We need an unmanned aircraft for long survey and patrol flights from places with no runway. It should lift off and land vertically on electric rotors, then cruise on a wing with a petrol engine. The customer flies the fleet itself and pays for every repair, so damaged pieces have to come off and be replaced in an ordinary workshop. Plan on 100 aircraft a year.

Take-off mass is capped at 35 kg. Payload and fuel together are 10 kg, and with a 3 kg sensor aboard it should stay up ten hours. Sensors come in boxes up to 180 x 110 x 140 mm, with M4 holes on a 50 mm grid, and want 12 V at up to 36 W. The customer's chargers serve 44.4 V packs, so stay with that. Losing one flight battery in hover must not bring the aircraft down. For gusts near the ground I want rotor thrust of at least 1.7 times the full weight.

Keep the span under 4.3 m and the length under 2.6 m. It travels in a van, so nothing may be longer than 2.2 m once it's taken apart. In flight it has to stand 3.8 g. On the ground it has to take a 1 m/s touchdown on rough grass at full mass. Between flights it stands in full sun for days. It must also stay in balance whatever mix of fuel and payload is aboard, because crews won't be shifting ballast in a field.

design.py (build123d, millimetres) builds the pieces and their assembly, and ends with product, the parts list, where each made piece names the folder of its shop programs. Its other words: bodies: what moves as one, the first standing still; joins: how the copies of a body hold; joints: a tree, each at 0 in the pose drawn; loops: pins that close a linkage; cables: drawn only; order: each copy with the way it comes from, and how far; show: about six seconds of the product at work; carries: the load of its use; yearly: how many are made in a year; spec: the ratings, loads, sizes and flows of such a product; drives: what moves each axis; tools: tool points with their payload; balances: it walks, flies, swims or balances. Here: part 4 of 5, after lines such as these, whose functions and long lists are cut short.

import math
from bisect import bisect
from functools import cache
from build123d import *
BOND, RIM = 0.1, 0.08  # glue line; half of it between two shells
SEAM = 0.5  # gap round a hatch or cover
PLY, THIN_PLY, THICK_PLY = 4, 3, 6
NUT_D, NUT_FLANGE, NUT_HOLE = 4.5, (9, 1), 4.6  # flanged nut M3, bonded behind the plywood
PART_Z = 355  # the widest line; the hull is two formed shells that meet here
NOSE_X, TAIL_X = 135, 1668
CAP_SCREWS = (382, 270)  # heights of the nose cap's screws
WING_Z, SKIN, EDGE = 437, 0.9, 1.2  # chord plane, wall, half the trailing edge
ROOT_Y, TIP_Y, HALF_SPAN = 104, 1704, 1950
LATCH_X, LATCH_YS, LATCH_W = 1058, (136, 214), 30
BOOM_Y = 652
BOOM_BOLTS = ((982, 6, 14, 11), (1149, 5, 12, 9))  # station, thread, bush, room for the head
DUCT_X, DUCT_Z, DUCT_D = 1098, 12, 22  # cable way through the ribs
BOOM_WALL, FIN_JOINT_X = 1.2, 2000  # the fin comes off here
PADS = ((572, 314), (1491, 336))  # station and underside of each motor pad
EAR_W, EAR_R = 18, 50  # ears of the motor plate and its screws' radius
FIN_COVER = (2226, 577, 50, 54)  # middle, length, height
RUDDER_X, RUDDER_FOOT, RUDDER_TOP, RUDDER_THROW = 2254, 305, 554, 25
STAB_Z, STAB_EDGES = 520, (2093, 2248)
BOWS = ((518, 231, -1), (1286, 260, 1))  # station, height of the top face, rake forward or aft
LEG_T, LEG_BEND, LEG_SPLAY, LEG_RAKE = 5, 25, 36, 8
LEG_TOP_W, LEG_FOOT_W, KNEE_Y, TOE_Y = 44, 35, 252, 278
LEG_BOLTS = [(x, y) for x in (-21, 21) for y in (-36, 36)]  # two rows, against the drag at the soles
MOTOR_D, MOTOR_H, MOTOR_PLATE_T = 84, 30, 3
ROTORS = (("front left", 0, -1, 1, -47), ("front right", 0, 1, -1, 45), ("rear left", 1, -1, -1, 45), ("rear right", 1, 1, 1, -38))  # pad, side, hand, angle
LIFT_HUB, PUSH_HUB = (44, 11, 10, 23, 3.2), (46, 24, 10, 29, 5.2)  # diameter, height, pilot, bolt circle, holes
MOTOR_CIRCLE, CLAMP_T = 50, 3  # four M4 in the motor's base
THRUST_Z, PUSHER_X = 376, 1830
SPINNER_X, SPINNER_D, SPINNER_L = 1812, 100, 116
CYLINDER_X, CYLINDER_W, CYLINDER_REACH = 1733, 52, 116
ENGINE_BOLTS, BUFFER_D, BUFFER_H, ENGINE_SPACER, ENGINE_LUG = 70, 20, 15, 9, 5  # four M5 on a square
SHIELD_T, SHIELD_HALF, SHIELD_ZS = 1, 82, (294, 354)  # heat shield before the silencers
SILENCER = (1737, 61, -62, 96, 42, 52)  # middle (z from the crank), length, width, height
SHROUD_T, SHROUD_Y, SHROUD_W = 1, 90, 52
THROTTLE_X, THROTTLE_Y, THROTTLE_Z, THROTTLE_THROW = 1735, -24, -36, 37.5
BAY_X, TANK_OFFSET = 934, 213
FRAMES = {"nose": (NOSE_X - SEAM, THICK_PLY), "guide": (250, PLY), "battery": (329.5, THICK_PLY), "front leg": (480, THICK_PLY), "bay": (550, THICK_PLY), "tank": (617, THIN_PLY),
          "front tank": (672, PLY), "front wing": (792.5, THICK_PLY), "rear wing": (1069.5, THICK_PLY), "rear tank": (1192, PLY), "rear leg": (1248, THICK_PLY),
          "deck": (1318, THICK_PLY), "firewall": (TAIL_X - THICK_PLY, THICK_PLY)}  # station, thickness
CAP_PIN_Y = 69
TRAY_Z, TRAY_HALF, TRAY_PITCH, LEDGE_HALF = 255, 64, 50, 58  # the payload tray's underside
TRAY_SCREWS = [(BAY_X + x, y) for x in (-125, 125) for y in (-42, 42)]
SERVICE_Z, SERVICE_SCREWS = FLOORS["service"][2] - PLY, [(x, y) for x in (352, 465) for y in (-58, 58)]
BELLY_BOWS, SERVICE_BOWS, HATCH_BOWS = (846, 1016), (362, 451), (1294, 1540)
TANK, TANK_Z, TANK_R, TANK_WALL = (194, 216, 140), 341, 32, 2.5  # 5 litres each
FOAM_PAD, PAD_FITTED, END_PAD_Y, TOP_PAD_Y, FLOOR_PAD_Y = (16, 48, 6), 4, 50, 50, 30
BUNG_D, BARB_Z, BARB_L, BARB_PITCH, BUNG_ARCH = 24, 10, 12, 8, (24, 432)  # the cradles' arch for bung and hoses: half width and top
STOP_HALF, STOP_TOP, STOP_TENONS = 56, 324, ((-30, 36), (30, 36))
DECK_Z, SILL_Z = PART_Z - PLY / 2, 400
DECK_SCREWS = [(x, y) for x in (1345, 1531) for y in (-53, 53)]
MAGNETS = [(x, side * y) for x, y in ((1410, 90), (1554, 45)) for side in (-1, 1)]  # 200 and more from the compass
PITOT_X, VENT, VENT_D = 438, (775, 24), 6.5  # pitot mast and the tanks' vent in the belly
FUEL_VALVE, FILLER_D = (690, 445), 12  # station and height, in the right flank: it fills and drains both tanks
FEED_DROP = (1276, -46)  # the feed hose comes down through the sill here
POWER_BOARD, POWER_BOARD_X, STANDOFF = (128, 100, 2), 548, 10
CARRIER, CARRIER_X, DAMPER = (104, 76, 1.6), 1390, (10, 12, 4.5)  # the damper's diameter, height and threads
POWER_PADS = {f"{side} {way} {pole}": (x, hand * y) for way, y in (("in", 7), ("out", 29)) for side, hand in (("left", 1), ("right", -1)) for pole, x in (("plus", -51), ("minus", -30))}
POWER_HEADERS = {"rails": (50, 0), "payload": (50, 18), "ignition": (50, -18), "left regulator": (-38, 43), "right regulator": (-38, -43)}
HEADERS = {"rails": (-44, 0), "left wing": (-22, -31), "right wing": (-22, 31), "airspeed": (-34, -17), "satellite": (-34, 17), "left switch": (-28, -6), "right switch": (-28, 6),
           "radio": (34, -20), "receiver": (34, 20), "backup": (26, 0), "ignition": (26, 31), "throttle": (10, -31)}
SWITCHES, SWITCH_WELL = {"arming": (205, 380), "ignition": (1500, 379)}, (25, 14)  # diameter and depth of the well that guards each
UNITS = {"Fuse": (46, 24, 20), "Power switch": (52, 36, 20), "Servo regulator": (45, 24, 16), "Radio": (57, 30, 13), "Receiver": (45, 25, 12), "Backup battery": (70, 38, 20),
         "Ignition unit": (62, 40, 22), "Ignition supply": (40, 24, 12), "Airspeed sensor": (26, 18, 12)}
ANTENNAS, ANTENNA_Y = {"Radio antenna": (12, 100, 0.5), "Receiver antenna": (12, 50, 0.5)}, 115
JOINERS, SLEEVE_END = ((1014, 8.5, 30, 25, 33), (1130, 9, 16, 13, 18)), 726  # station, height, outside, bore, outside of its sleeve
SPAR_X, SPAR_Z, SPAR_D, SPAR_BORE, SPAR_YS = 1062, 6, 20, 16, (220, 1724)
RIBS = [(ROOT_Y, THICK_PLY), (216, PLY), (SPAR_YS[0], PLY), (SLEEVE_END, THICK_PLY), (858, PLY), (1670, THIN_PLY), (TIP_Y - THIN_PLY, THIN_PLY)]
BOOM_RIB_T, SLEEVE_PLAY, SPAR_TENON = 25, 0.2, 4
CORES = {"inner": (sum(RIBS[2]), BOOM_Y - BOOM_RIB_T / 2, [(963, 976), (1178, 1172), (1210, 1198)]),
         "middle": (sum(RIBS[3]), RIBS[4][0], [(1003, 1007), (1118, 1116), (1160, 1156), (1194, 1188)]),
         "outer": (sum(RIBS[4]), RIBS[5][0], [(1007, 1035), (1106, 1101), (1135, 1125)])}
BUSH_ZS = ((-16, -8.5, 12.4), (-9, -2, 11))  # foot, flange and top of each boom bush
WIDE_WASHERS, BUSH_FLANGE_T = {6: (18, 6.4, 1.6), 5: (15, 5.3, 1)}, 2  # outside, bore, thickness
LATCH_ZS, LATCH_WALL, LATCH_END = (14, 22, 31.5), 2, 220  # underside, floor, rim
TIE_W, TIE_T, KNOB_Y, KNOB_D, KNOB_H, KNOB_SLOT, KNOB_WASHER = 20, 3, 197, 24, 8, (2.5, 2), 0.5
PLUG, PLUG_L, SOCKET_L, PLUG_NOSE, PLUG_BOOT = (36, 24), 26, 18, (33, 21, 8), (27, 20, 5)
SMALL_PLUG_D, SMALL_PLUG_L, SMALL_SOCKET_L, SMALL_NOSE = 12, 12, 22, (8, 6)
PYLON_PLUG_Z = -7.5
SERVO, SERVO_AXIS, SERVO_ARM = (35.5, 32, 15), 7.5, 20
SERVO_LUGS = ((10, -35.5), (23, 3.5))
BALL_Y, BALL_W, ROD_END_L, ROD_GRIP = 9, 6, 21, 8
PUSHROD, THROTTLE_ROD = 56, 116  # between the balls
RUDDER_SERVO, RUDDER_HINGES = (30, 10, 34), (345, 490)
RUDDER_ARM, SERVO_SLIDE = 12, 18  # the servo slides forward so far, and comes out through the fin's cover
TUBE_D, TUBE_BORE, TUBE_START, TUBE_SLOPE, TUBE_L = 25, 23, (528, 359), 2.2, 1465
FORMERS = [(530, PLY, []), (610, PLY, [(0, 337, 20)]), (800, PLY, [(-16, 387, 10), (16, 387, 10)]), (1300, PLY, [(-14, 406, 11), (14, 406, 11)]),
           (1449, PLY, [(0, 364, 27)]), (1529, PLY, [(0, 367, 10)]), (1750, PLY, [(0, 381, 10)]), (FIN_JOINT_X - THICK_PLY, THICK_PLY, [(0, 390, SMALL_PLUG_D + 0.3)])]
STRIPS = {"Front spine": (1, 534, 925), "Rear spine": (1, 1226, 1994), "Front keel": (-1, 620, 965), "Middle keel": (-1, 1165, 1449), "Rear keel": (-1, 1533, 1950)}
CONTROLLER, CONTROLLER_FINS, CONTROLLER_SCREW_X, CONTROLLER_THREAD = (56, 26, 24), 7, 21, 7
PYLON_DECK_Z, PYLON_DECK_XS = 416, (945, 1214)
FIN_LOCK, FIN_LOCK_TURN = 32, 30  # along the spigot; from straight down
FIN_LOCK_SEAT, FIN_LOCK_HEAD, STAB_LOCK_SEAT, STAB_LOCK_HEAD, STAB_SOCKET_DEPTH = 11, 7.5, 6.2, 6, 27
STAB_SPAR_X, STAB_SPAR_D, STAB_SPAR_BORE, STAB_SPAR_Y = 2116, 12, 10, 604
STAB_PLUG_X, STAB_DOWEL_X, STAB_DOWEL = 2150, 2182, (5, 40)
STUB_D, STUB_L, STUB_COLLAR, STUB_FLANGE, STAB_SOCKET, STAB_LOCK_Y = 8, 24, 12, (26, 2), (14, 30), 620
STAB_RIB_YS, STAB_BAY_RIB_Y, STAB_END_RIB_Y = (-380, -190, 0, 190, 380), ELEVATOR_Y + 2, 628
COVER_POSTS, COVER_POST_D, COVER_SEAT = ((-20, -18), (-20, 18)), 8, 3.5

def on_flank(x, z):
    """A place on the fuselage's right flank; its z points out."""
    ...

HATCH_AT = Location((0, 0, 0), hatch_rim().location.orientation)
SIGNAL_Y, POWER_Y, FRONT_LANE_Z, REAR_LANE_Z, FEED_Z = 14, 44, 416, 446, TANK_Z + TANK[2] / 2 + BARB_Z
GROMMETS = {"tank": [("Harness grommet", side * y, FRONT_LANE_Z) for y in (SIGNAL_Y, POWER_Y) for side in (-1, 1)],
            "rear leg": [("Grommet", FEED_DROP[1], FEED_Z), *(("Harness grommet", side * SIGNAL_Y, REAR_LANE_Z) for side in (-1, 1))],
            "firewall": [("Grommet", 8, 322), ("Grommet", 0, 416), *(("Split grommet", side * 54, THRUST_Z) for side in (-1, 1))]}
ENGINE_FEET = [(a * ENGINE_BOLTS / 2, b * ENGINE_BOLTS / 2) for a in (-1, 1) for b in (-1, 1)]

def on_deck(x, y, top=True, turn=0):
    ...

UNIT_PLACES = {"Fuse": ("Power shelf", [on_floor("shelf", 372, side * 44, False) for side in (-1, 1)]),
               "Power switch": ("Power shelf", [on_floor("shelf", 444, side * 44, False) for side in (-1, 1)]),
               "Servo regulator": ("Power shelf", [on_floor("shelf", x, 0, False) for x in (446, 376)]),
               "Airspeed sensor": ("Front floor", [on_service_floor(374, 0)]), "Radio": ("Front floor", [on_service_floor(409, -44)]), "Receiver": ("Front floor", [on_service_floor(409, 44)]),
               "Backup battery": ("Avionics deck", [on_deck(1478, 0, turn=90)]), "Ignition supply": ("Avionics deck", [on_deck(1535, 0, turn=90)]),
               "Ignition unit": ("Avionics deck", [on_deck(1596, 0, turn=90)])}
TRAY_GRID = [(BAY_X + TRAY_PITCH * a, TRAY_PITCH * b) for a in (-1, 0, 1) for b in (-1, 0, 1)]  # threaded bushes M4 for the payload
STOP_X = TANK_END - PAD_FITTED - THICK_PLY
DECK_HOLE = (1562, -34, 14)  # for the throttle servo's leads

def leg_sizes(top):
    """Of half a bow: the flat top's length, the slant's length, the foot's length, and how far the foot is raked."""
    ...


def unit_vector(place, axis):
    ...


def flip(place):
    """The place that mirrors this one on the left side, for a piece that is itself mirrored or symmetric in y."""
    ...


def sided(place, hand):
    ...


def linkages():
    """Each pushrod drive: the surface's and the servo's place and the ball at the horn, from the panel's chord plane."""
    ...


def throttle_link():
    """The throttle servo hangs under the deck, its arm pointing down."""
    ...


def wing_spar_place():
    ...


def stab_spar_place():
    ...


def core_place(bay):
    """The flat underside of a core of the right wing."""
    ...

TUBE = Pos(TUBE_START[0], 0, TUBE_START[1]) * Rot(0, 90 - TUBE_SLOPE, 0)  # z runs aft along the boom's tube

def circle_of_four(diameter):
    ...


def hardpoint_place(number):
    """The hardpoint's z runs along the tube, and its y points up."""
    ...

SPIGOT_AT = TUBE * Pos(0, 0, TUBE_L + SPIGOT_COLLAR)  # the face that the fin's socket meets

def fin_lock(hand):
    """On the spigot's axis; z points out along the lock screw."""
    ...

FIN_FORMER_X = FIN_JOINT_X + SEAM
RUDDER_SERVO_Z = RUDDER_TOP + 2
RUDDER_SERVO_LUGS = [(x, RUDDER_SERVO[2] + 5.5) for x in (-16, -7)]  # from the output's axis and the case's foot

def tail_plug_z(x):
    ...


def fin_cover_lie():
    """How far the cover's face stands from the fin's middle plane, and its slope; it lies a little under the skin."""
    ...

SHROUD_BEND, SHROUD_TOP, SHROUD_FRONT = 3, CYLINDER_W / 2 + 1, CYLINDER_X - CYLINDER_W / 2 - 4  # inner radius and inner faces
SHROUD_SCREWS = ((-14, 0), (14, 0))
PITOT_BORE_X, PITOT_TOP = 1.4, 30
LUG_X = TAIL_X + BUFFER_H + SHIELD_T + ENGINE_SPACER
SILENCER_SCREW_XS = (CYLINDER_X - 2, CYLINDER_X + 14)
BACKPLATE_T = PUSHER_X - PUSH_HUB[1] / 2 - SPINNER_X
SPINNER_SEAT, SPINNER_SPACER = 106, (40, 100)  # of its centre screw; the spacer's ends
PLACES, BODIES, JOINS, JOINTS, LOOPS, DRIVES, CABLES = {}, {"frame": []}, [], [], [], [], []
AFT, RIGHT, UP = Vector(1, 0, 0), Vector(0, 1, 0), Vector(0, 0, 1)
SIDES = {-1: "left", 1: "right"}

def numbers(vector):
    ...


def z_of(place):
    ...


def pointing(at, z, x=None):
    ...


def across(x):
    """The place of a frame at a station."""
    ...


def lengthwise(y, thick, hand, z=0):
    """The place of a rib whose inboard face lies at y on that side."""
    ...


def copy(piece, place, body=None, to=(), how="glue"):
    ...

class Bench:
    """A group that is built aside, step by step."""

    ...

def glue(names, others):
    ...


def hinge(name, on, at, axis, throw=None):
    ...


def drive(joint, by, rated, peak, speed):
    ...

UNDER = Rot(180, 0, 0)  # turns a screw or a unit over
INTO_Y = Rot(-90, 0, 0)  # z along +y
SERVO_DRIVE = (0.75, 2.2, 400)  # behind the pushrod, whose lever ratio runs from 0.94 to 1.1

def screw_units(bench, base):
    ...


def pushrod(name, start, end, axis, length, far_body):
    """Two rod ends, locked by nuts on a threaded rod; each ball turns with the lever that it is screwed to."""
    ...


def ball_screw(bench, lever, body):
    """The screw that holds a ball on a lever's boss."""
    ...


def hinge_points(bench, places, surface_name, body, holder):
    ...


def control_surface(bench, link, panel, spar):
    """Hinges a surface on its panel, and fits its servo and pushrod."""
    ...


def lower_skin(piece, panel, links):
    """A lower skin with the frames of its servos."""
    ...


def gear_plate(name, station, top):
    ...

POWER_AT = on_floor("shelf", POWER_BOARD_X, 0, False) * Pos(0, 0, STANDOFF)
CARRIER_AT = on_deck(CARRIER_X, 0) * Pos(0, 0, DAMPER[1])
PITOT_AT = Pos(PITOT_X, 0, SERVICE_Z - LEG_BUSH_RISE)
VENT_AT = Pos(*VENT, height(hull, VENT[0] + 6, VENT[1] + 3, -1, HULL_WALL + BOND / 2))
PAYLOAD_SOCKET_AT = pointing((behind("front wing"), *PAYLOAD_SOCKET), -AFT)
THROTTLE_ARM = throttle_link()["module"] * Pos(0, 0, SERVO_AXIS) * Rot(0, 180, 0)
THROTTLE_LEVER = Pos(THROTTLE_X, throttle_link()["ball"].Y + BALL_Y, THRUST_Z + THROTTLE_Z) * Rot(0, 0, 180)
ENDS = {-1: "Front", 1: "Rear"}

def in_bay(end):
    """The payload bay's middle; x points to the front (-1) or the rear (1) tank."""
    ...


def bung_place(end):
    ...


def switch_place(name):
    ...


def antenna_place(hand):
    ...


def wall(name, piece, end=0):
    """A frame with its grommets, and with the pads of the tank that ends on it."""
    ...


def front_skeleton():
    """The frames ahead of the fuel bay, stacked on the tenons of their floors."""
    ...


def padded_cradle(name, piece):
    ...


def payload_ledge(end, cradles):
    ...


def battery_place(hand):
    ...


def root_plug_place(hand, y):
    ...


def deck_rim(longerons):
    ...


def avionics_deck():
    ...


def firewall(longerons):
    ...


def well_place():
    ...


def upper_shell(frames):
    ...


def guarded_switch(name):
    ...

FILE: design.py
def fuselage():
    bench, frames = front_skeleton()
    right = bench.fit("Longeron", Pos(0, 0, PART_Z - PLY / 2), RIGHT, 120, frames)
    cradles = []
    for name, piece in (("front tank", "Front tank cradle"), ("front wing", "Front cradle"), ("rear wing", "Rear cradle"), ("rear tank", "Rear tank cradle")):
        padded, ring = padded_cradle(name, piece)
        bench.take(padded, -RIGHT, 320)
        cradles.append(ring)
    (aft, leg), (gear, gear_name) = wall("rear leg", "Rear leg frame", 1), gear_plate("rear gear", *BOWS[1][:2])
    aft.take(gear, AFT, 40)
    deck_frame = aft.fit("Deck frame", across(FRAMES["deck"][0]), AFT, 40, [right, gear_name])
    bench.take(aft, -RIGHT, 320)
    glue([*cradles, leg], [right])
    glue([leg], [gear_name])
    frames += [*cradles, leg, deck_frame]
    left = bench.fit("Longeron", Pos(0, 0, PART_Z + PLY / 2) * UNDER, -RIGHT, 120, frames)
    for end, pair in zip(ENDS, (cradles[:2], cradles[2:])):
        bench.take_along(payload_ledge(end, pair), -AFT * end * 160, -UP * 120)
    roots = []
    for hand in SIDES:
        roots.append(bench.fit("Root plate", lengthwise(ROOT_Y - SEAM - PLY, PLY, hand), RIGHT * hand, 60, [*cradles[1:], leg]))
        bench.fit("Power socket", root_plug_place(hand, ROOT_Y - SEAM), RIGHT * hand, 70, roots[-1:])
    for end, (x, z, *_) in zip(ENDS.values(), JOINERS):
        bench.fit(f"{end} centre sleeve", Pos(x, SEAM - ROOT_Y, WING_Z + z) * INTO_Y, RIGHT, 260, roots)

    rim_bench, rim = deck_rim([left, right])
    bench.take(rim_bench, -UP, 160)
    deck, servo = avionics_deck()
    bench.take(deck, UP, 220)
    bench.screw("ISO7380", 3, 8, [on_deck(x, y) for x, y in DECK_SCREWS], travel=180)
    wall_bench, tail_wall = firewall([left, right])
    bench.take(wall_bench, AFT, 40)
    glue([rim], [deck_frame, tail_wall])
    sill_bench = Bench("hatch sill")
    sill = sill_bench.fit("Hatch sill", Pos(0, 0, SILL_Z), to=[leg, deck_frame, tail_wall])
    magnets = sill_bench.fit_all("Magnet", [Pos(x, y, SILL_Z + PLY - 3) for x, y in MAGNETS], UP, 20, [sill])
    bench.take(sill_bench, UP, 140)

    start, end = (THROTTLE_ARM * Pos(0, BALL_Y, -SERVO_ARM)).position, throttle_link()["ball"]
    hinge("throttle", "frame", THROTTLE_LEVER.position, RIGHT, THROTTLE_THROW)
    hinge("throttle servo", "frame", THROTTLE_ARM.position, RIGHT)
    bench.take(pushrod("throttle", start, end, RIGHT, THROTTLE_ROD, "throttle"), end - start, 120)
    ball_screw(bench, THROTTLE_ARM, "throttle servo")
    drive("throttle", servo, *SERVO_DRIVE)

    bottom = Bench("lower shell")
    lower = bottom.fit("Lower shell", Pos(), to=[*frames, tail_wall, left, right])
    bottom.fit("Vent nipple", VENT_AT, UP, 160, [lower])
    bench.take(bottom, -UP, 160)
    bench.take(upper_shell([*frames, *roots, tail_wall, left, right, sill, lower]), UP, 200)
    for name in SWITCHES:
        bench.take(guarded_switch(name), z_of(switch_place(name)), 90)
    bench.fit("Wing tie", Pos(LATCH_X, 0, WING_Z + LATCH_ZS[1]), RIGHT, 380, roots)

    for end, (x, z, rake) in zip(ENDS.values(), BOWS):
        legs, (_, _, foot, raked) = Bench(f"{end.lower()} legs"), leg_sizes(z)
        spring = legs.fit(f"{end} legs", Pos(x, 0, z) * Rot(0, 0, 90 - 90 * rake))
        legs.fit_all("Sole", [Pos(x + rake * raked, hand * (TOE_Y - foot), 0) * Rot(0, 0, 90 - 90 * hand) for hand in SIDES], -UP, 20, [spring])
        bench.take(legs, -UP, 60)
        bench.screw("ISO7380", 6, 16, [Pos(x + dx, y, z - LEG_T) * UNDER for dx, y in LEG_BOLTS], travel=240)
    return bench, magnets


def service_hatch():
    bench = Bench("service hatch")
    base = bench.fit("Front floor", Pos(0, 0, SERVICE_Z))
    bench.fit("Leg bush", PITOT_AT, -UP, 40, [base])
    screw_units(bench, "Front floor")
    bows = [bench.fit(f"{end} service bow", across(x), -UP, 20, [base]) for end, x in zip(ENDS.values(), SERVICE_BOWS)]
    bench.fit("Service hatch", Pos(), -UP, 40, bows)
    bench.fit("Pitot tube", PITOT_AT, -UP, 60)
    return bench


def belly_hatch():
    bench = Bench("belly hatch")
    tray = bench.fit("Payload tray", Pos(0, 0, TRAY_Z))
    bench.fit_all("Threaded bush", [Pos(x, y, TRAY_Z) * UNDER for x, y in TRAY_GRID], -UP, 20, [tray])
    for end in ENDS:
        stop = bench.fit("Tank stop", in_bay(end) * across(STOP_X), UP, 20, [tray])
        bench.fit("Foam pad", in_bay(end) * pointing((STOP_X + THICK_PLY, 0, STOP_TOP - FOAM_PAD[0] / 2), AFT, UP), AFT * end, 40, [stop])
    bows = [bench.fit(f"{end} belly bow", across(x), -UP, 60, [tray]) for end, x in zip(ENDS.values(), BELLY_BOWS)]
    bench.fit("Belly hatch", Pos(), -UP, 60, bows)
    return bench


def close_fuselage(bench, magnets):
    """Tanks, batteries, nose cap and hatches."""
    for end, bung in zip(ENDS, ("Front tank bung", "Tank bung")):
        filled = Bench(f"{ENDS[end].lower()} tank")
        tank = filled.fit("Tank", in_bay(end) * Pos(TANK_OFFSET, 0, TANK_Z))
        filled.fit(bung, bung_place(end), UP, 160, [tank], how="press")
        bench.take_along(filled, -AFT * end * TANK_OFFSET, -UP * 460)
    bench.fit_all("Battery", [battery_place(hand) for hand in SIDES], -AFT, 240)
    cap, front = Bench("nose cap"), FRAMES["nose"][0] - THICK_PLY
    ring = cap.fit("Cap ring", across(front))
    cap.fit_all("Dowel 4x12", [pointing((front, hand * CAP_PIN_Y, PART_Z), AFT) for hand in SIDES], AFT, 20, [ring])
    cap.fit_all("Foam pad", [pointing((front + THICK_PLY, 0, battery_place(1).position.Z + side * 29), AFT, UP) for side in SIDES], AFT, 20, [ring])
    cap.fit("Nose cap", Pos(), -AFT, 40, [ring])
    bench.take(cap, -AFT, 40)
    bench.screw("ISO4762", 4, 12, [pointing((front, 0, z), -AFT) for z in CAP_SCREWS], travel=140)

    for hatch, screws, z in ((belly_hatch(), TRAY_SCREWS, TRAY_Z), (service_hatch(), SERVICE_SCREWS, SERVICE_Z)):
        bench.take(hatch, -UP, 360)
        bench.screw("ISO4762", 4, 12, [Pos(x, y, z) * UNDER for x, y in screws], travel=260)

    lid = Bench("top hatch")
    rim = lid.fit("Hatch frame", Pos(0, 0, SILL_Z + PLY))
    for (x, y), mate in zip(MAGNETS, magnets):
        JOINS.append([lid.fit("Magnet", Pos(x, y, SILL_Z + PLY), UP, 20, [rim]), mate, "magnet"])
    bows = [lid.fit(f"{end} hatch bow", across(x), UP, 20, [rim]) for end, x in zip(ENDS.values(), HATCH_BOWS)]
    lid.fit("Top hatch", HATCH_AT, UP, 80, bows)
    bench.take(lid, UP, 340)


# ---------------------------------------------------------------- engine
CRANK = Pos(SPINNER_X, 0, THRUST_Z) * Rot(0, 90, 0)


def plug_cap_place(hand):
    return pointing((CYLINDER_X, hand * (CYLINDER_REACH + 1), THRUST_Z), RIGHT * hand)


def engine(bench):
    bench.fit("Heat shield", across(TAIL_X + BUFFER_H), AFT, 80)
    bench.fit_all("Washer M5", [pointing((TAIL_X + BUFFER_H, y, THRUST_Z + z), AFT) for y, z in ENGINE_FEET if z > 0], AFT, 80)
    bench.fit_all("Engine spacer", [pointing((TAIL_X + BUFFER_H + SHIELD_T, y, THRUST_Z + z), AFT) for y, z in ENGINE_FEET], AFT, 80)
    parts = [copy("Engine", Pos(0, 0, THRUST_Z)), copy("Crankshaft", CRANK, "pusher"), copy("Throttle lever", THROTTLE_LEVER, "throttle")]
    bench.put(parts, AFT, 120)
    bench.screw("ISO4762", 5, 20, [pointing((LUG_X + ENGINE_LUG, y, THRUST_Z + z), AFT) for y, z in ENGINE_FEET], travel=180)
    ball_screw(bench, THROTTLE_LEVER, "throttle")
    for hand in SIDES:
        bench.fit("Plug cap", plug_cap_place(hand), RIGHT * hand, 40, parts[:1], how="press")
        bench.fit("Silencer", Pos(0, hand * SILENCER[1], THRUST_Z), -UP, 360)
        bench.screw("ISO4762", 4, 60, [Pos(x, hand * SILENCER[1], THRUST_Z + SILENCER[2] - SILENCER[5] / 2) * UNDER for x in SILENCER_SCREW_XS], travel=280)
        cowl = Pos(CYLINDER_X, hand * SHROUD_Y, THRUST_Z)
        bench.fit("Cylinder shroud", cowl, UP, 180)
        bench.screw("ISO7380", 3, 6, [cowl * Pos(x, y, SHROUD_TOP + SHROUD_T) for x, y in SHROUD_SCREWS], travel=120)
    bench.fit("Spinner plate", CRANK, AFT, 60, body="pusher")
    bench.fit("Pusher propeller", Pos(PUSHER_X, 0, THRUST_Z) * Rot(0, -90, 0), AFT, 60, body="pusher")
    clamp = CRANK * Pos(0, 0, BACKPLATE_T + PUSH_HUB[1])
    bench.fit("Pusher clamp", clamp, AFT, 40, body="pusher")
    bench.screw("ISO4762", 5, 45, [clamp * Pos(x, y, 4) for x, y in circle_of_four(PUSH_HUB[3])], "pusher")
    bench.fit("Spinner spacer", CRANK * Pos(0, 0, SPINNER_SPACER[0]), AFT, 20, body="pusher")
    bench.fit("Spinner", CRANK, AFT, 120, body="pusher")
    bench.screw("ISO4762", 5, 80, [CRANK * Pos(0, 0, SPINNER_SEAT)], "pusher")
    hinge("pusher", "frame", CRANK.position, AFT)
    drive("pusher", parts[:2], 5.5, 6, 45000)


# ---------------------------------------------------------------- wings
WING = Pos(0, 0, WING_Z)
RIB_NAMES = ["Root rib", "Latch rib", *(f"Wing rib {letter}" for letter in "ACDH"), "Tip rib"]


def pylon_plug_place(hand):
    return Pos(DUCT_X, hand * BOOM_Y, WING_Z + PYLON_PLUG_Z)


def wing(hand):
    side, out = SIDES[hand].capitalize(), RIGHT * hand
    bench = Bench(f"{SIDES[hand]} wing")
    post = bench.fit("Boom rib", lengthwise(BOOM_Y - BOOM_RIB_T / 2, BOOM_RIB_T, hand, WING_Z))
    for end, (x, thread, *_), (_, _, top) in zip(ENDS.values(), BOOM_BOLTS, BUSH_ZS):
        bench.fit(f"{end} boom bush", WING * Pos(x, hand * BOOM_Y, 0), -UP, 50, [post])
        bench.fit(f"Wide washer M{thread}", WING * Pos(x, hand * BOOM_Y, top), UP, 50, [post])
    bench.fit("Power socket", pylon_plug_place(hand) * Pos(0, 0, SEAM), -UP, 40, [post])
    spar = bench.fit("Wing spar", pointing((SPAR_X, hand * SPAR_YS[0], WING_Z + SPAR_Z), out), out, 320, [post])
    sleeves = [bench.fit(f"{end} wing sleeve", pointing((x, hand * ROOT_Y, WING_Z + z), out), -out, 380, [post]) for end, (x, z, *_) in zip(ENDS.values(), JOINERS)]
    ribs, cores = {}, {}

    def thread_rib(k, neighbours=()):
        y, thick = RIBS[k]
        tubes = sleeves * (y <= SLEEVE_END) + [spar] * (y >= SPAR_YS[0])
        way, travel = (-out, y - ROOT_Y + 30) if y < BOOM_Y else (out, SPAR_YS[1] - y + 30)
        ribs[k] = bench.fit(RIB_NAMES[k], lengthwise(y, thick, hand, WING_Z), way, travel, [*tubes, *neighbours])

    def lay_core(bay, neighbours):
        place = WING * sided(core_place(bay), hand)
        cores[bay] = bench.fit(f"{side} {bay} core", place, z_of(place), 60, [spar, *neighbours])
        return cores[bay]

    thread_rib(2, [lay_core("inner", [post, *sleeves])])
    for k in (1, 0, 3):
        thread_rib(k)
    thread_rib(4, [lay_core("middle", [ribs[3]])])
    rear = bench.fit("Wing rear spar", WING * (wing_spar_place() if hand > 0 else flip(wing_spar_place()) * Pos(0, 0, THICK_PLY) * UNDER), out, 80, [ribs[4]])
    thread_rib(5, [lay_core("outer", [ribs[4]]), rear])
    thread_rib(6)
    bench.fit("Latch body", Pos(LATCH_X, hand * KNOB_Y, WING_Z + LATCH_ZS[0]) * Rot(0, 0, 90 - 90 * hand), UP, 50, [ribs[0], ribs[1]])
    bench.fit("Power plug", root_plug_place(hand, ROOT_Y), -out, 50, [ribs[0]])
    links = [link for link in linkages() if link["panel"] == hand]
    inboard, outboard = [post, cores["inner"], *(ribs[k] for k in range(4))], [rear, cores["middle"], cores["outer"], *(ribs[k] for k in range(3, len(RIBS)))]
    inboard.append(bench.fit(f"{side} inner lower skin", WING, -UP, 60, inboard))
    bench.fit(f"{side} inner upper skin", WING, UP, 60, inboard)
    under, lower = lower_skin(f"{side} outer lower skin", WING, links)
    glue([lower], outboard)
    bench.take(under, -UP, 60)
    upper = bench.fit(f"{side} outer upper skin", WING, UP, 60, [*outboard, lower])
    bench.fit(f"{side} tip", WING, out, 50, [spar, upper, lower])
    for link in links:
        control_surface(bench, link, WING, rear)
    return bench


# ---------------------------------------------------------------- booms
def motor_unit(name, pad, angle):
    """A motor and its controller on their plate."""
    bench, face = Bench(f"{name} motor"), pad * Pos(0, 0, -MOTOR_PLATE_T) * UNDER
    bench.fit("Motor plate", pad * Pos(0, 0, -MOTOR_PLATE_T))
    bench.fit("Speed controller", pad, UP, 30)
    bench.screw("ISO7380", 3, 8, [face * Pos(side * CONTROLLER_SCREW_X, 0, 0) for side in SIDES])
    motor = bench.put([copy("Motor base", face), copy("Motor bell", face * Rot(0, 0, -angle), f"{name} rotor"), copy("Motor windings", face)], -UP, 40)
    bench.screw("ISO7380", 4, 8, [pad * Pos(x, y, 0) for x, y in circle_of_four(MOTOR_CIRCLE)], travel=30)
    hinge(f"{name} rotor", "frame", face.position, UP)
    drive(f"{name} rotor", motor[:2], 3, 6, 31200)
    return bench, face


def tail_plug_place(hand):
    return Pos(FIN_JOINT_X, hand * BOOM_Y, tail_plug_z(FIN_JOINT_X)) * Rot(0, 90 - TUBE_SLOPE, 0)


def boom_group(hand):
    bench, at, aft = Bench(f"{SIDES[hand]} boom"), Pos(0, hand * BOOM_Y, 0), z_of(TUBE)
    tube = bench.fit("Boom tube", at * TUBE)
    eyes = [bench.fit(f"{ENDS[end]} hardpoint", at * hardpoint_place(k), aft * end, 900, [tube]) for k, end in enumerate(ENDS)]
    formers = {}
    for k in (2, 1, 0, 3, 4, 5, 6):
        x = FORMERS[k][0]
        way, travel = (-aft, x - TUBE_START[0] + 30) if k < 3 else (aft, FIN_JOINT_X - x + 30)
        formers[k] = bench.fit("Boom former " + "ABCDEFG"[k], at * across(x), way, travel, [tube])
    spigot = bench.fit("Fin spigot", at * SPIGOT_AT * Rot(0, 0, hand * FIN_LOCK_TURN), aft, 70, [tube])
    formers[7] = bench.fit("Boom end former", at * across(FORMERS[7][0]), aft, 80, [spigot])
    bench.fit("Signal plug", tail_plug_place(hand), aft, 80, [formers[7]])
    strips = [bench.fit(name, at * lengthwise(-PLY / 2, PLY, 1), UP * side, 110, [formers[k] for k, (x, thick, _) in enumerate(FORMERS) if start <= x + thick and x <= end])
              for name, (side, start, end) in STRIPS.items()]
    deck = bench.fit("Pylon deck", at * Pos(0, 0, PYLON_DECK_Z), unit_vector(TUBE, (-1, 0, 0)), 40, eyes)
    bench.fit("Power plug", pylon_plug_place(hand), UP, 60, [deck])
    rings = [bench.fit("Motor ring", at * Pos(x, 0, z), -UP, 40, [formers[k] for k in pair]) for (x, z), pair in zip(PADS, ((0, 1), (4, 5)))]
    inside = [*formers.values(), *strips, deck, *rings]
    inside.append(bench.fit("Left boom shell", at, -RIGHT, 60, inside))
    bench.fit("Right boom shell", at, RIGHT, 60, inside)
    for name, pad, side, _, angle in ROTORS:
        if side == hand:
            unit, face = motor_unit(name, at * Pos(PADS[pad][0], 0, PADS[pad][1]), angle)
            bench.take(unit, -UP, 70)
            bench.screw("ISO7380", 4, 8, [face * Pos(end * EAR_R, 0, 0) for end in SIDES], travel=70)
    return bench


def lift_propellers(bench):
    for name, pad, side, hand, angle in ROTORS:
        hub = Pos(PADS[pad][0], side * BOOM_Y, PADS[pad][1] - MOTOR_PLATE_T - MOTOR_H - LIFT_HUB[1] / 2) * Rot(0, 0, angle)
        clamp = hub * UNDER * Pos(0, 0, LIFT_HUB[1] / 2)
        bench.fit("Anticlockwise propeller" if hand > 0 else "Clockwise propeller", hub, -UP, 320, body=f"{name} rotor")
        bench.fit("Propeller clamp", clamp, -UP, 300, body=f"{name} rotor")
        bench.screw("ISO4762", 3, 18, [clamp * Pos(x, y, CLAMP_T) for x, y in circle_of_four(LIFT_HUB[3])], f"{name} rotor", 280)


# ---------------------------------------------------------------- tail
STAB = Pos(0, 0, STAB_Z)


def stab_plug_place(hand, beyond=0):
    return pointing((STAB_PLUG_X, hand * (STAB_END_RIB_Y + PLY + beyond), STAB_Z), RIGHT * hand, UP)


def fin(hand):
    side, out, aft = SIDES[hand], RIGHT * hand, z_of(TUBE)
    bench, at, name = Bench(f"{side} fin"), Pos(0, hand * BOOM_Y, 0), f"{side} rudder"
    core = bench.fit("Fin core", at * lengthwise(-THICK_PLY / 2, THICK_PLY, 1))
    socket = bench.fit("Fin socket", at * SPIGOT_AT * Rot(0, 0, hand * FIN_LOCK_TURN), -aft, 70, [core])
    former = bench.fit("Fin former", at * across(FIN_FORMER_X), -aft, 30, [socket])
    bench.fit("Signal socket", tail_plug_place(hand) * Pos(0, 0, SEAM), -aft, 40, [former])
    bench.fit("Signal socket", stab_plug_place(hand, SEAM), -out, 40, [core])
    bench.fit("Stabiliser pin", pointing((STAB_SPAR_X, hand * (BOOM_Y - THICK_PLY / 2), STAB_Z), -out, -UP), -out, 40, [core])
    bench.fit("Dowel 5x40", pointing((STAB_DOWEL_X, hand * (BOOM_Y + THICK_PLY / 2), STAB_Z), -out), -out, 60, [core])

    flap, post = Bench(name), at * Pos(RUDDER_X, 0, 0)
    blade_name = flap.fit("Rudder", post, body=name)
    hinge_points(flap, [post * Pos(0, 0, z) * Rot(90, 0, 0) for z in RUDDER_HINGES], blade_name, name, core)
    bench.take(flap, AFT, 120)
    inner = bench.fit(f"{side.capitalize()} fin inner shell", at, -out, 70, [core, former])
    bench.fit(f"{side.capitalize()} fin outer shell", at, out, 40, [core, former, inner])

    seat = post * Pos(0, 0, RUDDER_SERVO_Z)
    servo = bench.slide_in([copy("Rudder servo" if hand > 0 else "Mirrored rudder servo", seat), copy("Rudder servo output", seat, name)], -AFT * SERVO_SLIDE, -out * 70)
    bench.screw("TAPPING", 2.2, 9.5, [seat * pointing((x, -hand * RUDDER_SERVO[1] / 2, z), -out) for x, z in RUDDER_SERVO_LUGS], travel=50)
    hinge(name, "frame", seat.position, UP, RUDDER_THROW)
    drive(name, servo, 0.5, 1.5, 400)
    stand, slope = fin_cover_lie()
    bench.fit("Fin cover", at * pointing((FIN_COVER[0], -hand * stand, FIN_COVER[1]), out, AFT) * Rot(0, -slope, 0), -out, 60)
    bench.screw("TAPPING", 2.2, 9.5, [at * pointing((FIN_COVER[0] + x, -hand * (THICK_PLY / 2 + COVER_SEAT), FIN_COVER[1] + z), -out) for x, z in COVER_POSTS], travel=50)
    return bench


def tail():
    bench = Bench("tail")
    spar = bench.fit("Stabiliser spar", Pos(STAB_SPAR_X, -STAB_SPAR_Y, STAB_Z) * INTO_Y)
    ribs = [bench.fit("Stabiliser rib", lengthwise(y - THIN_PLY / 2, THIN_PLY, 1, STAB_Z), RIGHT, STAB_SPAR_Y - y + 20, [spar]) for y in STAB_RIB_YS]
    rear = bench.fit("Stabiliser rear spar", STAB * stab_spar_place(), AFT, 30, ribs)
    ribs += [bench.fit("Stabiliser bay rib", lengthwise(STAB_BAY_RIB_Y, THIN_PLY, hand, STAB_Z), RIGHT * hand, 60, [spar, rear]) for hand in SIDES]
    nose_strip = bench.fit("Stabiliser nose strip", STAB * Pos(0, 0, -THIN_PLY / 2), -AFT, 30, ribs)
    for hand in SIDES:
        out = RIGHT * hand
        socket = bench.fit("Stabiliser socket", pointing((STAB_SPAR_X, hand * STAB_SPAR_Y, STAB_Z), out, -UP), out, 50, [spar])
        ribs.append(bench.fit("Stabiliser end rib", lengthwise(STAB_END_RIB_Y, PLY, hand, STAB_Z), out, 20, [socket, nose_strip]))
        bench.fit("Signal plug", stab_plug_place(hand), out, 30, ribs[-1:])
    links = [link for link in linkages() if link["panel"] == 0]
    under, lower = lower_skin("Stabiliser lower skin", STAB, links)
    glue([lower], [*ribs, rear, nose_strip])
    bench.take(under, -UP, 40)
    bench.fit("Stabiliser upper skin", STAB, UP, 40, [*ribs, rear, nose_strip, lower])
    for link in links:
        control_surface(bench, link, STAB, rear)
    for hand in SIDES:
        bench.take(fin(hand), RIGHT * hand, 70)
        bench.screw("ISO4762", 3, 8, [Pos(STAB_SPAR_X, hand * STAB_LOCK_Y, STAB_Z - STAB_LOCK_SEAT) * UNDER], travel=240)
    return bench


def aircraft():
    bench, magnets = fuselage()
    engine(bench)
    for end, (x, z, *_) in zip(ENDS.values(), JOINERS):
        bench.fit(f"{end} joiner", Pos(x, SEAM - SLEEVE_END, WING_Z + z) * INTO_Y, RIGHT, 1500)
    for hand in SIDES:
        bench.take(wing(hand), RIGHT * hand, SLEEVE_END)
        eye = Pos(LATCH_X, hand * KNOB_Y, WING_Z + LATCH_ZS[1] + TIE_T)
        bench.fit("Wave washer M6", eye, UP, 240)
        bench.fit("Latch knob", eye * Pos(0, 0, KNOB_WASHER), UP, 240)
        bench.take(boom_group(hand), -UP, 460)
        for (x, thread, *_), (_, _, top), length in zip(BOOM_BOLTS, BUSH_ZS, (40, 30)):
            bench.screw("ISO4762", thread, length, [Pos(x, hand * BOOM_Y, WING_Z + top + WIDE_WASHERS[thread][2])], travel=240)
    bench.take(tail(), z_of(TUBE), 120)
    for hand in SIDES:
        bench.screw("ISO4762", 4, 16, [Pos(0, hand * BOOM_Y, 0) * fin_lock(hand) * Pos(0, 0, FIN_LOCK_SEAT)], travel=200)
    lift_propellers(bench)
    close_fuselage(bench, magnets)
    return bench.steps


ORDER = aircraft()


# ================================================================ cables and hoses
RED, BLACK, GREY, HOSE = "red rubber", "black rubber", "grey rubber", "#d9c24a plastic"
POWER_WIRE, PHASE_WIRE, MOTOR_WIRE, TRUNK, LEAD, FUEL_HOSE, AIR_HOSE = 6, 5, 4, 4, 3, 5, 2.5  # 8, 10 and 12 AWG, many-core, servo lead, hoses of 3 and 1.2 bore
OVER_SLEEVES, UNDER_SILL = 478, 390  # heights of the harness; it is tied up under the rear cradle's top bar, clear of the wing tie's edges


def cable(d, finish, *corners):
    """Straight runs between the corners, and a bend of a little over three diameters' radius at each."""
    corners = [Vector(c) for c in corners]
    ways = [(b - a).normalized() for a, b in zip(corners, corners[1:])]
    through = [(corners[0], ways[0])]
    for at, before, after in zip(corners[1:], ways, ways[1:]):
        reach = max(3.3 * d * math.tan(math.radians(before.get_angle(after)) / 2), 1.5)
        through += [(at - before * reach, before), (at + after * reach, after)]
    through.append((corners[-1], ways[-1]))
    CABLES.append({"d": d, "finish": finish, "through": [["frame", numbers(at), numbers(way)] for at, way in through]})


def on_unit(name, x, y, z, hand=-1):
    """A point on a unit, in shares of its half length, half width and height."""
    long, wide, high = UNITS[name]
    return (UNIT_PLACES[name][1][hand > 0] * Pos(x * long / 2, y * wide / 2, z * high)).position


def on_pad(name):
    return (POWER_AT * Pos(*(POWER_PADS | POWER_HEADERS)[name], POWER_BOARD[2])).position


def on_header(name):
    return (CARRIER_AT * Pos(*HEADERS[name], CARRIER[2])).position


def at_z(point, z):
    return Vector(point.X, point.Y, z)


def hanging(d, finish, start, end, z):
    """A lead that leaves and arrives upright, and crosses at a height."""
    cable(d, finish, start, at_z(start, z), at_z(end, z), end)


def over_front_tank(y, dz, start=596):
    """Through a grommet of the fuel bay's front wall, and up through the cradles' windows."""
    return [(x, y, z + dz) for x, z in ((start, FRONT_LANE_Z), (629, FRONT_LANE_Z), (692, OVER_SLEEVES)) if x]


def in_grommet(hand, slot):
    """y and rise of one of the five leads that ring a harness grommet."""
    turn = math.radians(72 * slot)
    return hand * SIGNAL_Y + 4.6 * math.sin(turn), -4.6 * math.cos(turn)


def to_rear_bay(y, dz):
    """Through a grommet of the fuel bay's rear wall, and down through the sill's notch."""
    return [(x, y, z + dz) for x, z in ((1140, OVER_SLEEVES), (1225, REAR_LANE_Z), (1272, REAR_LANE_Z), (1276, UNDER_SILL), (1326, UNDER_SILL))]


def root_boot(hand, dx, dz):
    return Vector(DUCT_X + dx, hand * (ROOT_Y - SEAM - SOCKET_L), WING_Z + DUCT_Z + dz)


def supply_wiring(hand):
    side, boot = SIDES[hand], battery_place(hand).position + AFT * SOCKET_L
    plus, minus, pad = boot + UP * 8, boot - UP * 8, on_pad(f"{side} in minus")
    cable(POWER_WIRE, RED, plus, plus + AFT * 25, on_unit("Fuse", -0.4, 0, 1, hand))
    cable(POWER_WIRE, RED, on_unit("Fuse", 1, 0, 0.65, hand), on_unit("Power switch", -1, 0, 0.65, hand))
    hanging(POWER_WIRE, RED, on_unit("Power switch", 0.4, 0, 1, hand), on_pad(f"{side} in plus"), 396)
    cable(POWER_WIRE, BLACK, minus, minus + AFT * 50, (470, pad.Y, 384), at_z(pad, 384), pad)
    for pole, finish, out, low in (("plus", RED, 1, 386), ("minus", BLACK, -1, 396)):
        pad, y, socket = on_pad(f"{side} out {pole}"), hand * (POWER_Y + 3.05 * out), root_boot(hand, -8 * out, -2)
        cable(POWER_WIRE, finish, pad, at_z(pad, low), (565, y, low), *over_front_tank(y, -1.5), (1072, y, OVER_SLEEVES - 1.5), (socket.X, y, 455), socket)
    hanging(LEAD, GREY, on_pad(f"{side} regulator"), on_unit("Servo regulator", 0.6, -0.5 * hand, 1, hand), 408 + 2 * hand)
    start, y, socket = on_unit("Servo regulator", -0.6, -0.5 * hand, 1, hand), hand * POWER_Y, root_boot(hand, 0, 6)
    cable(TRUNK, GREY, start, at_z(start, 374), (545, y, 374), *over_front_tank(y, 4.5, 590), (1082, y, OVER_SLEEVES + 4.5), (socket.X, y, 462), socket)
    tags, gate = (switch_place("arming") * Pos(0, 0, -18)).position, on_unit("Power switch", -0.5, 0.6 * hand, 1, hand)
    cable(LEAD, GREY, tags, tags - z_of(switch_place("arming")) * (24 - 2 * hand), (245, 46 + 2 * hand, 398), (340, 46 + 2 * hand, 398), at_z(gate, 398), gate)


def to_carrier(d, header, hand, slot, *start):
    """The rest of a lead's way to the carrier board, round the autopilot."""
    end, (y, dz) = on_header(header), in_grommet(hand, slot)
    past = [(CARRIER_X + along, hand * 27, UNDER_SILL + dz) for along in (-26, 21) if end.X > CARRIER_X]
    cable(d, GREY, *start, *to_rear_bay(y, dz), *past, at_z(end, UNDER_SILL + dz), end)


def from_front_bay(start, level, hand, slot):
    """A lead that leaves a unit upright, and runs aft at a level to its place in the harness."""
    y, dz = in_grommet(hand, slot)
    return [start, at_z(start, level), (555, y, level), *over_front_tank(y, dz)]


def from_power_board(name, hand, slot):
    y, dz = in_grommet(hand, slot)
    return [on_pad(name), at_z(on_pad(name), FRONT_LANE_Z + dz), (613, y, FRONT_LANE_Z + dz), *over_front_tank(y, dz, None)]

def signal_wiring():
    to_carrier(TRUNK, "rails", -1, 0, *from_power_board("rails", -1, 0))
    socket = (PAYLOAD_SOCKET_AT * Pos(0, 0, SMALL_SOCKET_L)).position
    cable(LEAD, GREY, *from_power_board("payload", -1, 4), (725, -30, 464), (745, socket.Y, socket.Z), socket)
    to_carrier(LEAD, "airspeed", -1, 1, *from_front_bay(on_unit("Airspeed sensor", -0.7, 0, 1), 300, -1, 1))
    for (hand, side), radio, antenna in zip(SIDES.items(), ("Radio", "Receiver"), ANTENNAS):
        to_carrier(LEAD, radio.lower(), hand, 2, *from_front_bay(on_unit(radio, -0.5, 0, 1), 306, hand, 2))
        to_carrier(LEAD, f"{side} switch", hand, 3, *from_front_bay(on_unit("Power switch", -0.1, -0.6 * hand, 1, hand), 366, hand, 3))
        socket = root_boot(hand, 0, -7)
        to_carrier(TRUNK, f"{side} wing", hand, 4, socket, (DUCT_X, hand * 30, socket.Z), (1116, in_grommet(hand, 4)[0], OVER_SLEEVES))
        start, foot = on_unit(radio, 0.6, 0, 1), (antenna_place(hand) * Pos(0, ANTENNAS[antenna][1] / 2 - 4, ANTENNAS[antenna][2])).position
        cable(2, BLACK, start, at_z(start, 290), foot - AFT * 20, foot)
    foot, way = (well_place() * Pos(0, 0, 1.6 + BOND)).position, to_rear_bay(SIGNAL_Y, 0)[2:]
    cable(LEAD, GREY, foot, foot - z_of(well_place()) * 22, (1242, SIGNAL_Y, REAR_LANE_Z), *way, at_z(on_header("satellite"), UNDER_SILL), on_header("satellite"))
    for side in SIDES:
        hanging(AIR_HOSE, "clear", (PITOT_AT * Pos(side * PITOT_BORE_X, 0, PITOT_TOP)).position, on_unit("Airspeed sensor", 0.3 - 0.4 * side, 0, 1), 284 + 2 * side)
    hanging(LEAD, GREY, on_unit("Backup battery", 0, 0.5, 1), on_header("backup"), UNDER_SILL + 2)


def engine_wiring():
    wall_x, hole = FRAMES["firewall"][0], Vector(*DECK_HOLE[:2], DECK_Z)
    servo, header = (throttle_link()["module"] * Pos(-SERVO_AXIS, -26, 11)).position, on_header("throttle")
    down = lambda dy: [at_z(hole + RIGHT * dy, 384), at_z(hole + RIGHT * dy, servo.Z), servo + (-24, dy, 0), servo + RIGHT * dy]
    cable(LEAD, GREY, header, at_z(header, 384), (1520, hole.Y - 6, 384), *down(-2))
    cable(LEAD, GREY, *from_front_bay(on_unit("Servo regulator", 0, 0, 1, 1), 360, 1, 1), *to_rear_bay(*in_grommet(1, 1)), (1360, -24, 386), (1520, hole.Y + 6, 384), *down(2))
    feed, tags = on_unit("Ignition supply", 0.7, 0, 1), (switch_place("ignition") * Pos(0, 0, -18)).position
    cable(LEAD, GREY, *from_power_board("ignition", 1, 0), *to_rear_bay(*in_grommet(1, 0)), (1360, 42, 386), (1510, 42, 386), at_z(feed, 386), feed)
    hanging(LEAD, GREY, on_header("ignition"), on_unit("Ignition supply", 0, 0, 1), 383)
    inward = -z_of(switch_place("ignition"))
    for dx, start, end in ((-3, on_unit("Ignition supply", -0.7, 0, 1), 392), (3, on_unit("Ignition unit", 0.6, 0.5, 1), 394)):
        cable(LEAD, RED, start, at_z(start, end), tags + AFT * dx + inward * 14, tags + AFT * dx)
    hanging(LEAD, BLACK, on_unit("Ignition supply", -0.3, -0.6, 1), on_unit("Ignition unit", -0.2, 0.5, 1), UNDER_SILL)
    (_, feed_y, feed_z), (_, y, z), *leads = GROMMETS["firewall"]
    start = on_unit("Ignition unit", 0, -0.5, 1)
    cable(LEAD, BLACK, start, at_z(start, z), (LUG_X + 102, y, z), (LUG_X + 102, y, THRUST_Z + 30))
    for hand, (_, y, z) in zip(SIDES, leads):
        start, cap = on_unit("Ignition unit", 0.8 * hand, -1, 0.6), (plug_cap_place(hand) * Pos(0, 0, 5)).position - AFT * 8
        cable(5, BLACK, start, start + AFT * 10, (wall_x - 10, y, z), (TAIL_X + 14, y, z), (1692, hand * 100, z), cap - AFT * 29, cap)
    start, (x, y) = barb(1, BARB_L, 0), FEED_DROP
    cable(FUEL_HOSE, HOSE, start, (1204, 0, FEED_Z), (1238, y, FEED_Z), (x, y, FEED_Z), (x, y, 322), (1340, y, 322), (1480, feed_y, 310), (1580, feed_y, 310),
          (wall_x - 20, feed_y, feed_z), (THROTTLE_X - 18, feed_y, feed_z))


def barb(end, x, y):
    return (bung_place(end) * Pos(x, y, BARB_Z)).position


def fuel_hoses():
    for y in (0, BARB_PITCH):
        cable(FUEL_HOSE, HOSE, barb(-1, -BARB_L, y), barb(1, -BARB_L, -y))
    inner = [(on_flank(*FUEL_VALVE) * Pos(0, 0, -deep)).position for deep in (18, 40)]
    cable(FUEL_HOSE, HOSE, *inner, (FUEL_VALVE[0], 50, FEED_Z), (FUEL_VALVE[0], 0, FEED_Z), barb(-1, BARB_L, 0))
    x, end = VENT[0], (VENT_AT * Pos(0, BARB_L, BARB_Z)).position
    cable(FUEL_HOSE, HOSE, barb(1, -BARB_L, BARB_PITCH), (x, BARB_PITCH, FEED_Z), (x, 88, FEED_Z), (x, 116, 393), (x, 116, 288), (x, 82, end.Z + 4), (x, 60, end.Z), end)


def wing_wiring(hand):
    at = lambda dx, y, dz: Vector(DUCT_X + dx, hand * y, WING_Z + DUCT_Z + dz)
    start, half, low = ROOT_Y + PLUG_L, PLUG_BOOT[1] / 2, -4
    for d, finish, dx in ((POWER_WIRE, RED, -5.5), (POWER_WIRE, BLACK, 5.5), (5, GREY, 0)):
        cable(d, finish, at(dx, start, 0), at(dx, CORES["inner"][0] + 20, 0), at(1.6 * dx, BOOM_Y - 40, low), at(1.6 * dx, BOOM_Y - half, low))
    for link, dx in zip((link for link in linkages() if link["panel"] == hand), (2, -2)):
        module = WING * link["module"]
        servo, way = (module * Pos(-SERVO_AXIS, -16, 9)).position, unit_vector(module, (1, 0, 0))
        past = [at(-18, 960, -2), at(-18, 1380, -4)] if dx < 0 else []
        cable(LEAD, GREY, at(dx, BOOM_Y + half, low), at(dx, BOOM_Y + 30, low), at(dx, SLEEVE_END - 10, 0), at(dx, 880, 0), *past, servo - way * 8 - RIGHT * hand * 50, servo - way * 8 - RIGHT * hand * 8, servo)


def boom_wiring(hand):
    at = lambda x, y, z: Vector(x, hand * BOOM_Y + y, z)
    (front, front_z), (rear, rear_z), boot = *PADS, PLUG_BOOT[0] / 2
    for d, finish, side, dz in ((MOTOR_WIRE, RED, -1, 0), (MOTOR_WIRE, BLACK, 1, -2), (LEAD, GREY, 1, 2)):
        y, rise = side * 5 * (dz < 1), 4 * (dz > 0)
        cable(d, finish, at(DUCT_X - boot, side * 5 + dz, 406), at(1030, side * 16, 406 + dz), at(960, side * 16, 403 + dz), at(815, side * 16, 387 + dz), at(785, side * 16, 387 + dz),
              at(720, side * 18, 364 + dz), at(670, side * 15, 346 + dz), at(630, y, 335 + rise), at(front + CONTROLLER[0] / 2, y, front_z + 15 + rise))
        cable(d, finish, at(DUCT_X + boot, side * 5 + dz, 406), at(1130, side * 15.5, 407 + dz), at(1180, side * 15.5, 408 + dz), at(1285, side * 14, 406 + dz), at(1315, side * 14, 406 + dz),
              at(1360, side * 18, 388 + dz), at(1410, side * 12, 366 + dz), at(1440, y, 358 + rise), at(rear - CONTROLLER[0] / 2, y, rear_z + 18 + rise))
    plug = (tail_plug_place(hand) * Pos(0, 0, -SMALL_PLUG_L)).position
    cable(LEAD, GREY, at(DUCT_X + boot, -8, 407), at(1130, -15.5, 411), at(1180, -15.5, 411.7), at(1285, -14, 409.7), at(1315, -14, 409.7), at(1360, -18, 393), at(1410, -13, 372), at(1440, 0, 367),
          at(1545, 0, 367), at(1735, 0, 381), at(1765, 0, 381.5), at(1860, 0, 390), plug - z_of(TUBE) * 20 + UP, plug)
    for x, z in PADS:
        for dx in (-5.2, 0, 5.2):
            cable(PHASE_WIRE, BLACK, at(x + dx, CONTROLLER[1] / 2, z + 14), at(x + dx, 30, z + 14), at(x + dx, 30, z - MOTOR_PLATE_T))


def tail_wiring(hand):
    at = lambda x, y, z: Vector(x, hand * (BOOM_Y + y), z)
    back = (tail_plug_place(hand) * Pos(0, 0, SEAM + SMALL_SOCKET_L)).position
    cable(LEAD, GREY, at(back.X, 4, back.Z + 1), at(2040, 6, 392), at(2075, 5.5, 400), at(2135, 6, 490), at(STAB_PLUG_X - 3, 5, STAB_Z - 7), at(STAB_PLUG_X, 2.5, STAB_Z))
    cable(LEAD, GREY, at(back.X, -4, back.Z + 1), at(2040, -6, 392), at(2075, -5.5, 400), at(2200, -5.5, 500), at(2215, -4.8, RUDDER_SERVO_Z + 2), at(RUDDER_X + 6 - RUDDER_SERVO[0], -4.6, RUDDER_SERVO_Z + 3))
    module = STAB * next(link["module"] for link in linkages() if link["name"] == f"{SIDES[hand]} elevator")
    servo = (module * Pos(12, 0, 9) if hand > 0 else module * Pos(2, -SERVO[1], 9)).position
    cable(LEAD, GREY, (STAB_PLUG_X, hand * (STAB_END_RIB_Y + PLY - SMALL_PLUG_L), STAB_Z), (STAB_PLUG_X, hand * 360, STAB_Z), servo + RIGHT * hand * 20, servo)


signal_wiring()
engine_wiring()
fuel_hoses()
for hand in SIDES:
    supply_wiring(hand)
    wing_wiring(hand)
    boom_wiring(hand)
    tail_wiring(hand)


# ================================================================ what each piece is
def ends(*words):
    return [f"{side} {word}" for word in words for side in ("Left", "Right")]


def pairs(*words):
    return [f"{end} {word}" for word in words for end in ("Front", "Rear")]


def thread(male, d, start, end, pitch=None):
    return {"male": male, "d": d, "pitch": pitch or {3: 0.5, 4: 0.7, 5: 0.8, 6: 1}[d], "from": numbers(start), "to": numbers(end)}


def tapped(d, spots, start, end):
    return [thread(False, d, (x, y, start), (x, y, end)) for x, y in spots]


def bought(name, material, finish, grams, threads=()):
    return {"bought": name, "material": material, "finish": finish, "grams": grams} | ({"threads": list(threads)} if threads else {})


def tube(outside, bore, length, kind="carbon fibre tube"):
    grams = math.pi / 4 * (outside ** 2 - bore ** 2) * length * 1.55e-3
    return bought(f"{kind} {outside} x {bore} x {length}", "carbon fibre", "black plastic", round(grams))


WHITE, ALUMINIUM, HARD_ALUMINIUM, MOTOR_BLACK, ENGINE_GREY = "white paint", "aluminium 6061-T6", "aluminium 7075-T6", "#1c1c1e paint", "#55575a paint"
MADE = [
    ("ASA", WHITE, ["Upper shell", "Lower shell", "Nose cap", "Top hatch", "Belly hatch", "Service hatch",
                    *ends("inner upper skin", "inner lower skin", "outer upper skin", "outer lower skin", "boom shell", "fin inner shell", "fin outer shell"),
                    "Stabiliser upper skin", "Stabiliser lower skin", "Rudder", "Fin cover"]),
    ("PETG", WHITE, ends("tip")),
    ("ASA", "grey plastic", ["Antenna well", "Switch well"]),
    ("cedar", WHITE, [*ends("inner aileron", "outer aileron"), "Elevator"]),
    ("plywood", "plywood", ["Nose frame", "Cap ring", "Guide frame", "Battery frame", "Front leg frame", "Bay frame", "Deck frame", "Longeron", "Front floor", "Service ledge", "Gear plate",
                            *pairs("cradle", "tank cradle", "belly bow", "service bow", "hatch bow"), "Payload ledge", "Power shelf", "Battery tray", "Payload tray", "Tank stop",
                            "Hatch frame", "Hatch sill", "Deck rim", "Avionics deck", "Root plate", *RIB_NAMES, "Boom rib", "Wing rear spar", "Servo frame",
                            *(f"Boom former {letter}" for letter in "ABCDEFG"), "Boom end former", *STRIPS, "Pylon deck", "Fin former", "Fin core",
                            "Stabiliser rib", "Stabiliser bay rib", "Stabiliser end rib", "Stabiliser rear spar", "Stabiliser nose strip"]),
    ("plywood", WHITE, ["Firewall", "Tank frame", "Rear leg frame"]),
    ("foam", "#d8d4c4 plastic", ends("inner core", "middle core", "outer core")),
    (ALUMINIUM, "aluminium", ["Threaded bush", "Leg bush", *pairs("boom bush", "hardpoint"), "Motor ring", "Wing tie", "Fin spigot", "Fin socket", "Stabiliser socket", "Horn", "Pusher clamp"]),
    (ALUMINIUM, WHITE, ["Servo cover", "Motor plate"]),
    (ALUMINIUM, "black anodised aluminium", ["Latch body", "Propeller clamp"]),
    (HARD_ALUMINIUM, WHITE, pairs("legs")),
    (HARD_ALUMINIUM, "aluminium", ["Stabiliser pin"]),
    (HARD_ALUMINIUM, "black anodised aluminium", ["Latch knob"]),
    ("aluminium 5052-H32", ENGINE_GREY, ["Cylinder shroud"]),
    ("aluminium 5052-H32", "aluminium", ["Heat shield"]),
    ("HDPE", "white plastic", ["Tank"]),
    ("foam", "black rubber", ["Foam pad"]),
    ("rubber EPDM", "grey rubber", ["Sole"]),
    ("FR4", "green plastic", ["Power board", "Carrier board"]),
]
MOTOR = "brushless outrunner motor 84 x 30, 140 rpm/V, 44.4 V 3.5 kW"
ENGINE = "two-stroke petrol motor, opposed twin engine 60 cm3 4.5 kW"
SERVO_NAME, RUDDER_SERVO_NAME = "digital wing servo 15 mm, 7.4 V 2.4 N m, 60 degrees in 0.12 s", "digital servo 10 mm, 7.4 V 1.5 N m, 60 degrees in 0.12 s"
BUFFER = "rubber buffer mount 20 x 15 M5, stud and tapped hole"
LEVER_THREAD = [thread(False, 3, (0, BALL_Y - BALL_W / 2, -SERVO_ARM), (0, 2, -SERVO_ARM))]
BOUGHT = {
    "Motor base": bought(MOTOR, "aluminium", MOTOR_BLACK, 110, tapped(4, circle_of_four(MOTOR_CIRCLE), 0, 6)),
    "Motor windings": bought(MOTOR, "copper", "copper", 300),
    "Motor bell": bought(MOTOR, "steel", MOTOR_BLACK, 210, tapped(3, circle_of_four(LIFT_HUB[3]), MOTOR_H, MOTOR_H - 5)),
    "Speed controller": bought("brushless speed controller 52 V 100 A in a finned case, with capacitors and current limit", "aluminium", MOTOR_BLACK, 85, tapped(3, [(side * CONTROLLER_SCREW_X, 0) for side in SIDES], 0, CONTROLLER_THREAD)),
    "Anticlockwise propeller": bought("carbon propeller 29 x 9.5 inch, anticlockwise", "carbon fibre", MOTOR_BLACK, 100),
    "Clockwise propeller": bought("carbon propeller 29 x 9.5 inch, clockwise", "carbon fibre", MOTOR_BLACK, 100),
    "Pusher propeller": bought("carbon pusher propeller 22.5 x 12 inch", "carbon fibre", MOTOR_BLACK, 120),
    "Engine": bought(ENGINE, "aluminium", ENGINE_GREY, 1150,
                     [*tapped(3, [(CYLINDER_X + x, side * SHROUD_Y) for x, _ in SHROUD_SCREWS for side in SIDES], SHROUD_TOP, SHROUD_TOP - 7),
                      *tapped(4, [(x, side * SILENCER[1]) for x in SILENCER_SCREW_XS for side in SIDES], SILENCER[2] + SILENCER[5] / 2, SILENCER[2] + SILENCER[5] / 2 + 10)]),
    "Crankshaft": bought(ENGINE, "steel", "aluminium", 400, [*tapped(5, circle_of_four(PUSH_HUB[3]), 0, -13), *tapped(5, [(0, 0)], 40, 24)]),
    "Throttle lever": bought(ENGINE, "steel", "zinc steel", 8, LEVER_THREAD),
    "Plug cap": bought("shielded sparking plug cap", "silicone", ENGINE_GREY, 15),
    "Silencer": bought("silencer for a 60 cm3 twin", "aluminium", "#9a9c9e paint", 105),
    "Spinner": bought("carbon spinner 100", "carbon fibre", MOTOR_BLACK, 55),
    "Spinner plate": bought("spinner backplate 100", "aluminium", MOTOR_BLACK, 55),
    "Engine spacer": bought("aluminium spacer 12 x 5.3 x 9", "aluminium", "aluminium", 2.2),
    "Spinner spacer": bought("aluminium spacer 10 x 5.3 x 60", "aluminium", "aluminium", 9),
    "Grommet": bought("rubber sleeve grommet 5.4 x 8", "rubber NBR", "black rubber", 0.4),
    "Split grommet": bought("split rubber sleeve grommet 5.4 x 24", "rubber NBR", "black rubber", 4),
    "Harness grommet": bought("rubber sleeve grommet 14 x 18", "rubber NBR", "black rubber", 1),
    "Wide washer M5": bought("large or penny washer ISO7093 M5, 15 x 1, zinc steel", "mild steel", "zinc steel", 1.21),
    "Wide washer M6": bought("large or penny washer ISO7093 M6, 18 x 1.6, zinc steel", "mild steel", "zinc steel", 2.79),
    "Bonding nut": bought("flanged bonding nut M3", "steel", "zinc steel", 0.7, tapped(3, [(0, 0)], 0.2 - PLY, NUT_FLANGE[1])),
    "Vent nipple": bought("flanged vent elbow for 3 mm hose", "aluminium", "aluminium", 1.5),
    "Engine buffer stud": bought(BUFFER, "steel", "zinc steel", 6, [thread(True, 5, (0, 0, 0), (0, 0, -14))]),
    "Engine buffer rubber": bought(BUFFER, "rubber CR", "black rubber", 4),
    "Engine buffer nut": bought(BUFFER, "steel", "zinc steel", 5, tapped(5, [(0, 0)], BUFFER_H, BUFFER_H - 6)),
    "Servo": bought(SERVO_NAME, "aluminium", MOTOR_BLACK, 38, tapped(3, SERVO_LUGS, 0, 5)),
    "Servo output": bought(SERVO_NAME, "aluminium", "aluminium", 4, LEVER_THREAD),
    "Rudder servo": bought(RUDDER_SERVO_NAME, "aluminium", MOTOR_BLACK, 26),
    "Mirrored rudder servo": bought(RUDDER_SERVO_NAME, "aluminium", MOTOR_BLACK, 26),
    "Rudder servo output": bought(RUDDER_SERVO_NAME, "aluminium", "aluminium", 2),
    "Rod end": bought("rod end M3, female", "steel", "zinc steel", 4, tapped(3, [(0, 0)], -ROD_END_L, 10 - ROD_END_L)),
    "Rod end ball": bought("rod end M3, female", "steel", "chrome", 1),
    "Hinge leg": bought("hinge point 3 mm", "PA6", "white plastic", 0.3),
    "Hinge fork": bought("hinge point 3 mm", "PA6", "white plastic", 0.2),
    "Battery": bought("lithium polymer battery pack 12S 44.4 V 7 Ah 25 C in a hard case, with protection board and thermistor", "ABS", "blue plastic", 1850),
    "Backup battery": bought("lithium iron phosphate battery pack 2S 6.6 V 2.1 Ah with protection board and thermistor", "ABS", "blue plastic", 115),
    "Fuse": bought("bolt-down fuse 58 V 175 A in its holder", "PA6-GF30", "black plastic", 40),
    "Power switch": bought("solid-state anti-spark power switch 60 V 200 A with current sensor", "aluminium", "aluminium", 75),
    "Servo regulator": bought("servo regulator 60 V to 7.4 V, 15 A, 30 A peak, with current limit", "aluminium", "aluminium", 45),
    "Ignition supply": bought("isolated ignition supply 60 V to 7.4 V 2 A, with optical kill input and speed output", "aluminium", "aluminium", 22),
    "Radio antenna": bought("self-adhesive strip antenna 868 MHz", "PET", "black plastic", 3),
    "Receiver antenna": bought("self-adhesive strip antenna 2.4 GHz", "PET", "black plastic", 2),
    "Autopilot": bought("autopilot module 5 V 2.5 W with inertial units and barometer", "aluminium", "orange paint", 35),
    "Satellite receiver": bought("satellite receiver with patch antenna and compass 5 V 0.3 W", "ABS", "grey plastic", 22),
    "Radio": bought("telemetry radio 868 MHz 5 V 4 W", "aluminium", "aluminium", 25),
    "Receiver": bought("pilot's receiver 2.4 GHz 5 V 0.5 W", "ABS", "black plastic", 15),
    "Ignition unit": bought("twin ignition unit 7.4 V 6 W", "aluminium", "aluminium", 150),
    "Airspeed sensor": bought("differential airspeed pressure sensor 5 V", "ABS", "black plastic", 6),
    "Pitot tube": bought("pitot-static tube on an M6 mast with lock nut", "aluminium", "aluminium", 9, [thread(True, 6, (0, 0, 0), (0, 0, PITOT_TOP))]),
    "Toggle switch": bought("toggle switch 60 V 2 A, bush M6 x 0.75", "steel", "chrome", 5, [thread(True, 6, (0, 0, -PLY), (0, 0, 5), 0.75)]),
    "Panel nut": bought("panel nut M6 x 0.75", "brass", "chrome", 0.4, [thread(False, 6, (0, 0, 0), (0, 0, 1.6), 0.75)]),
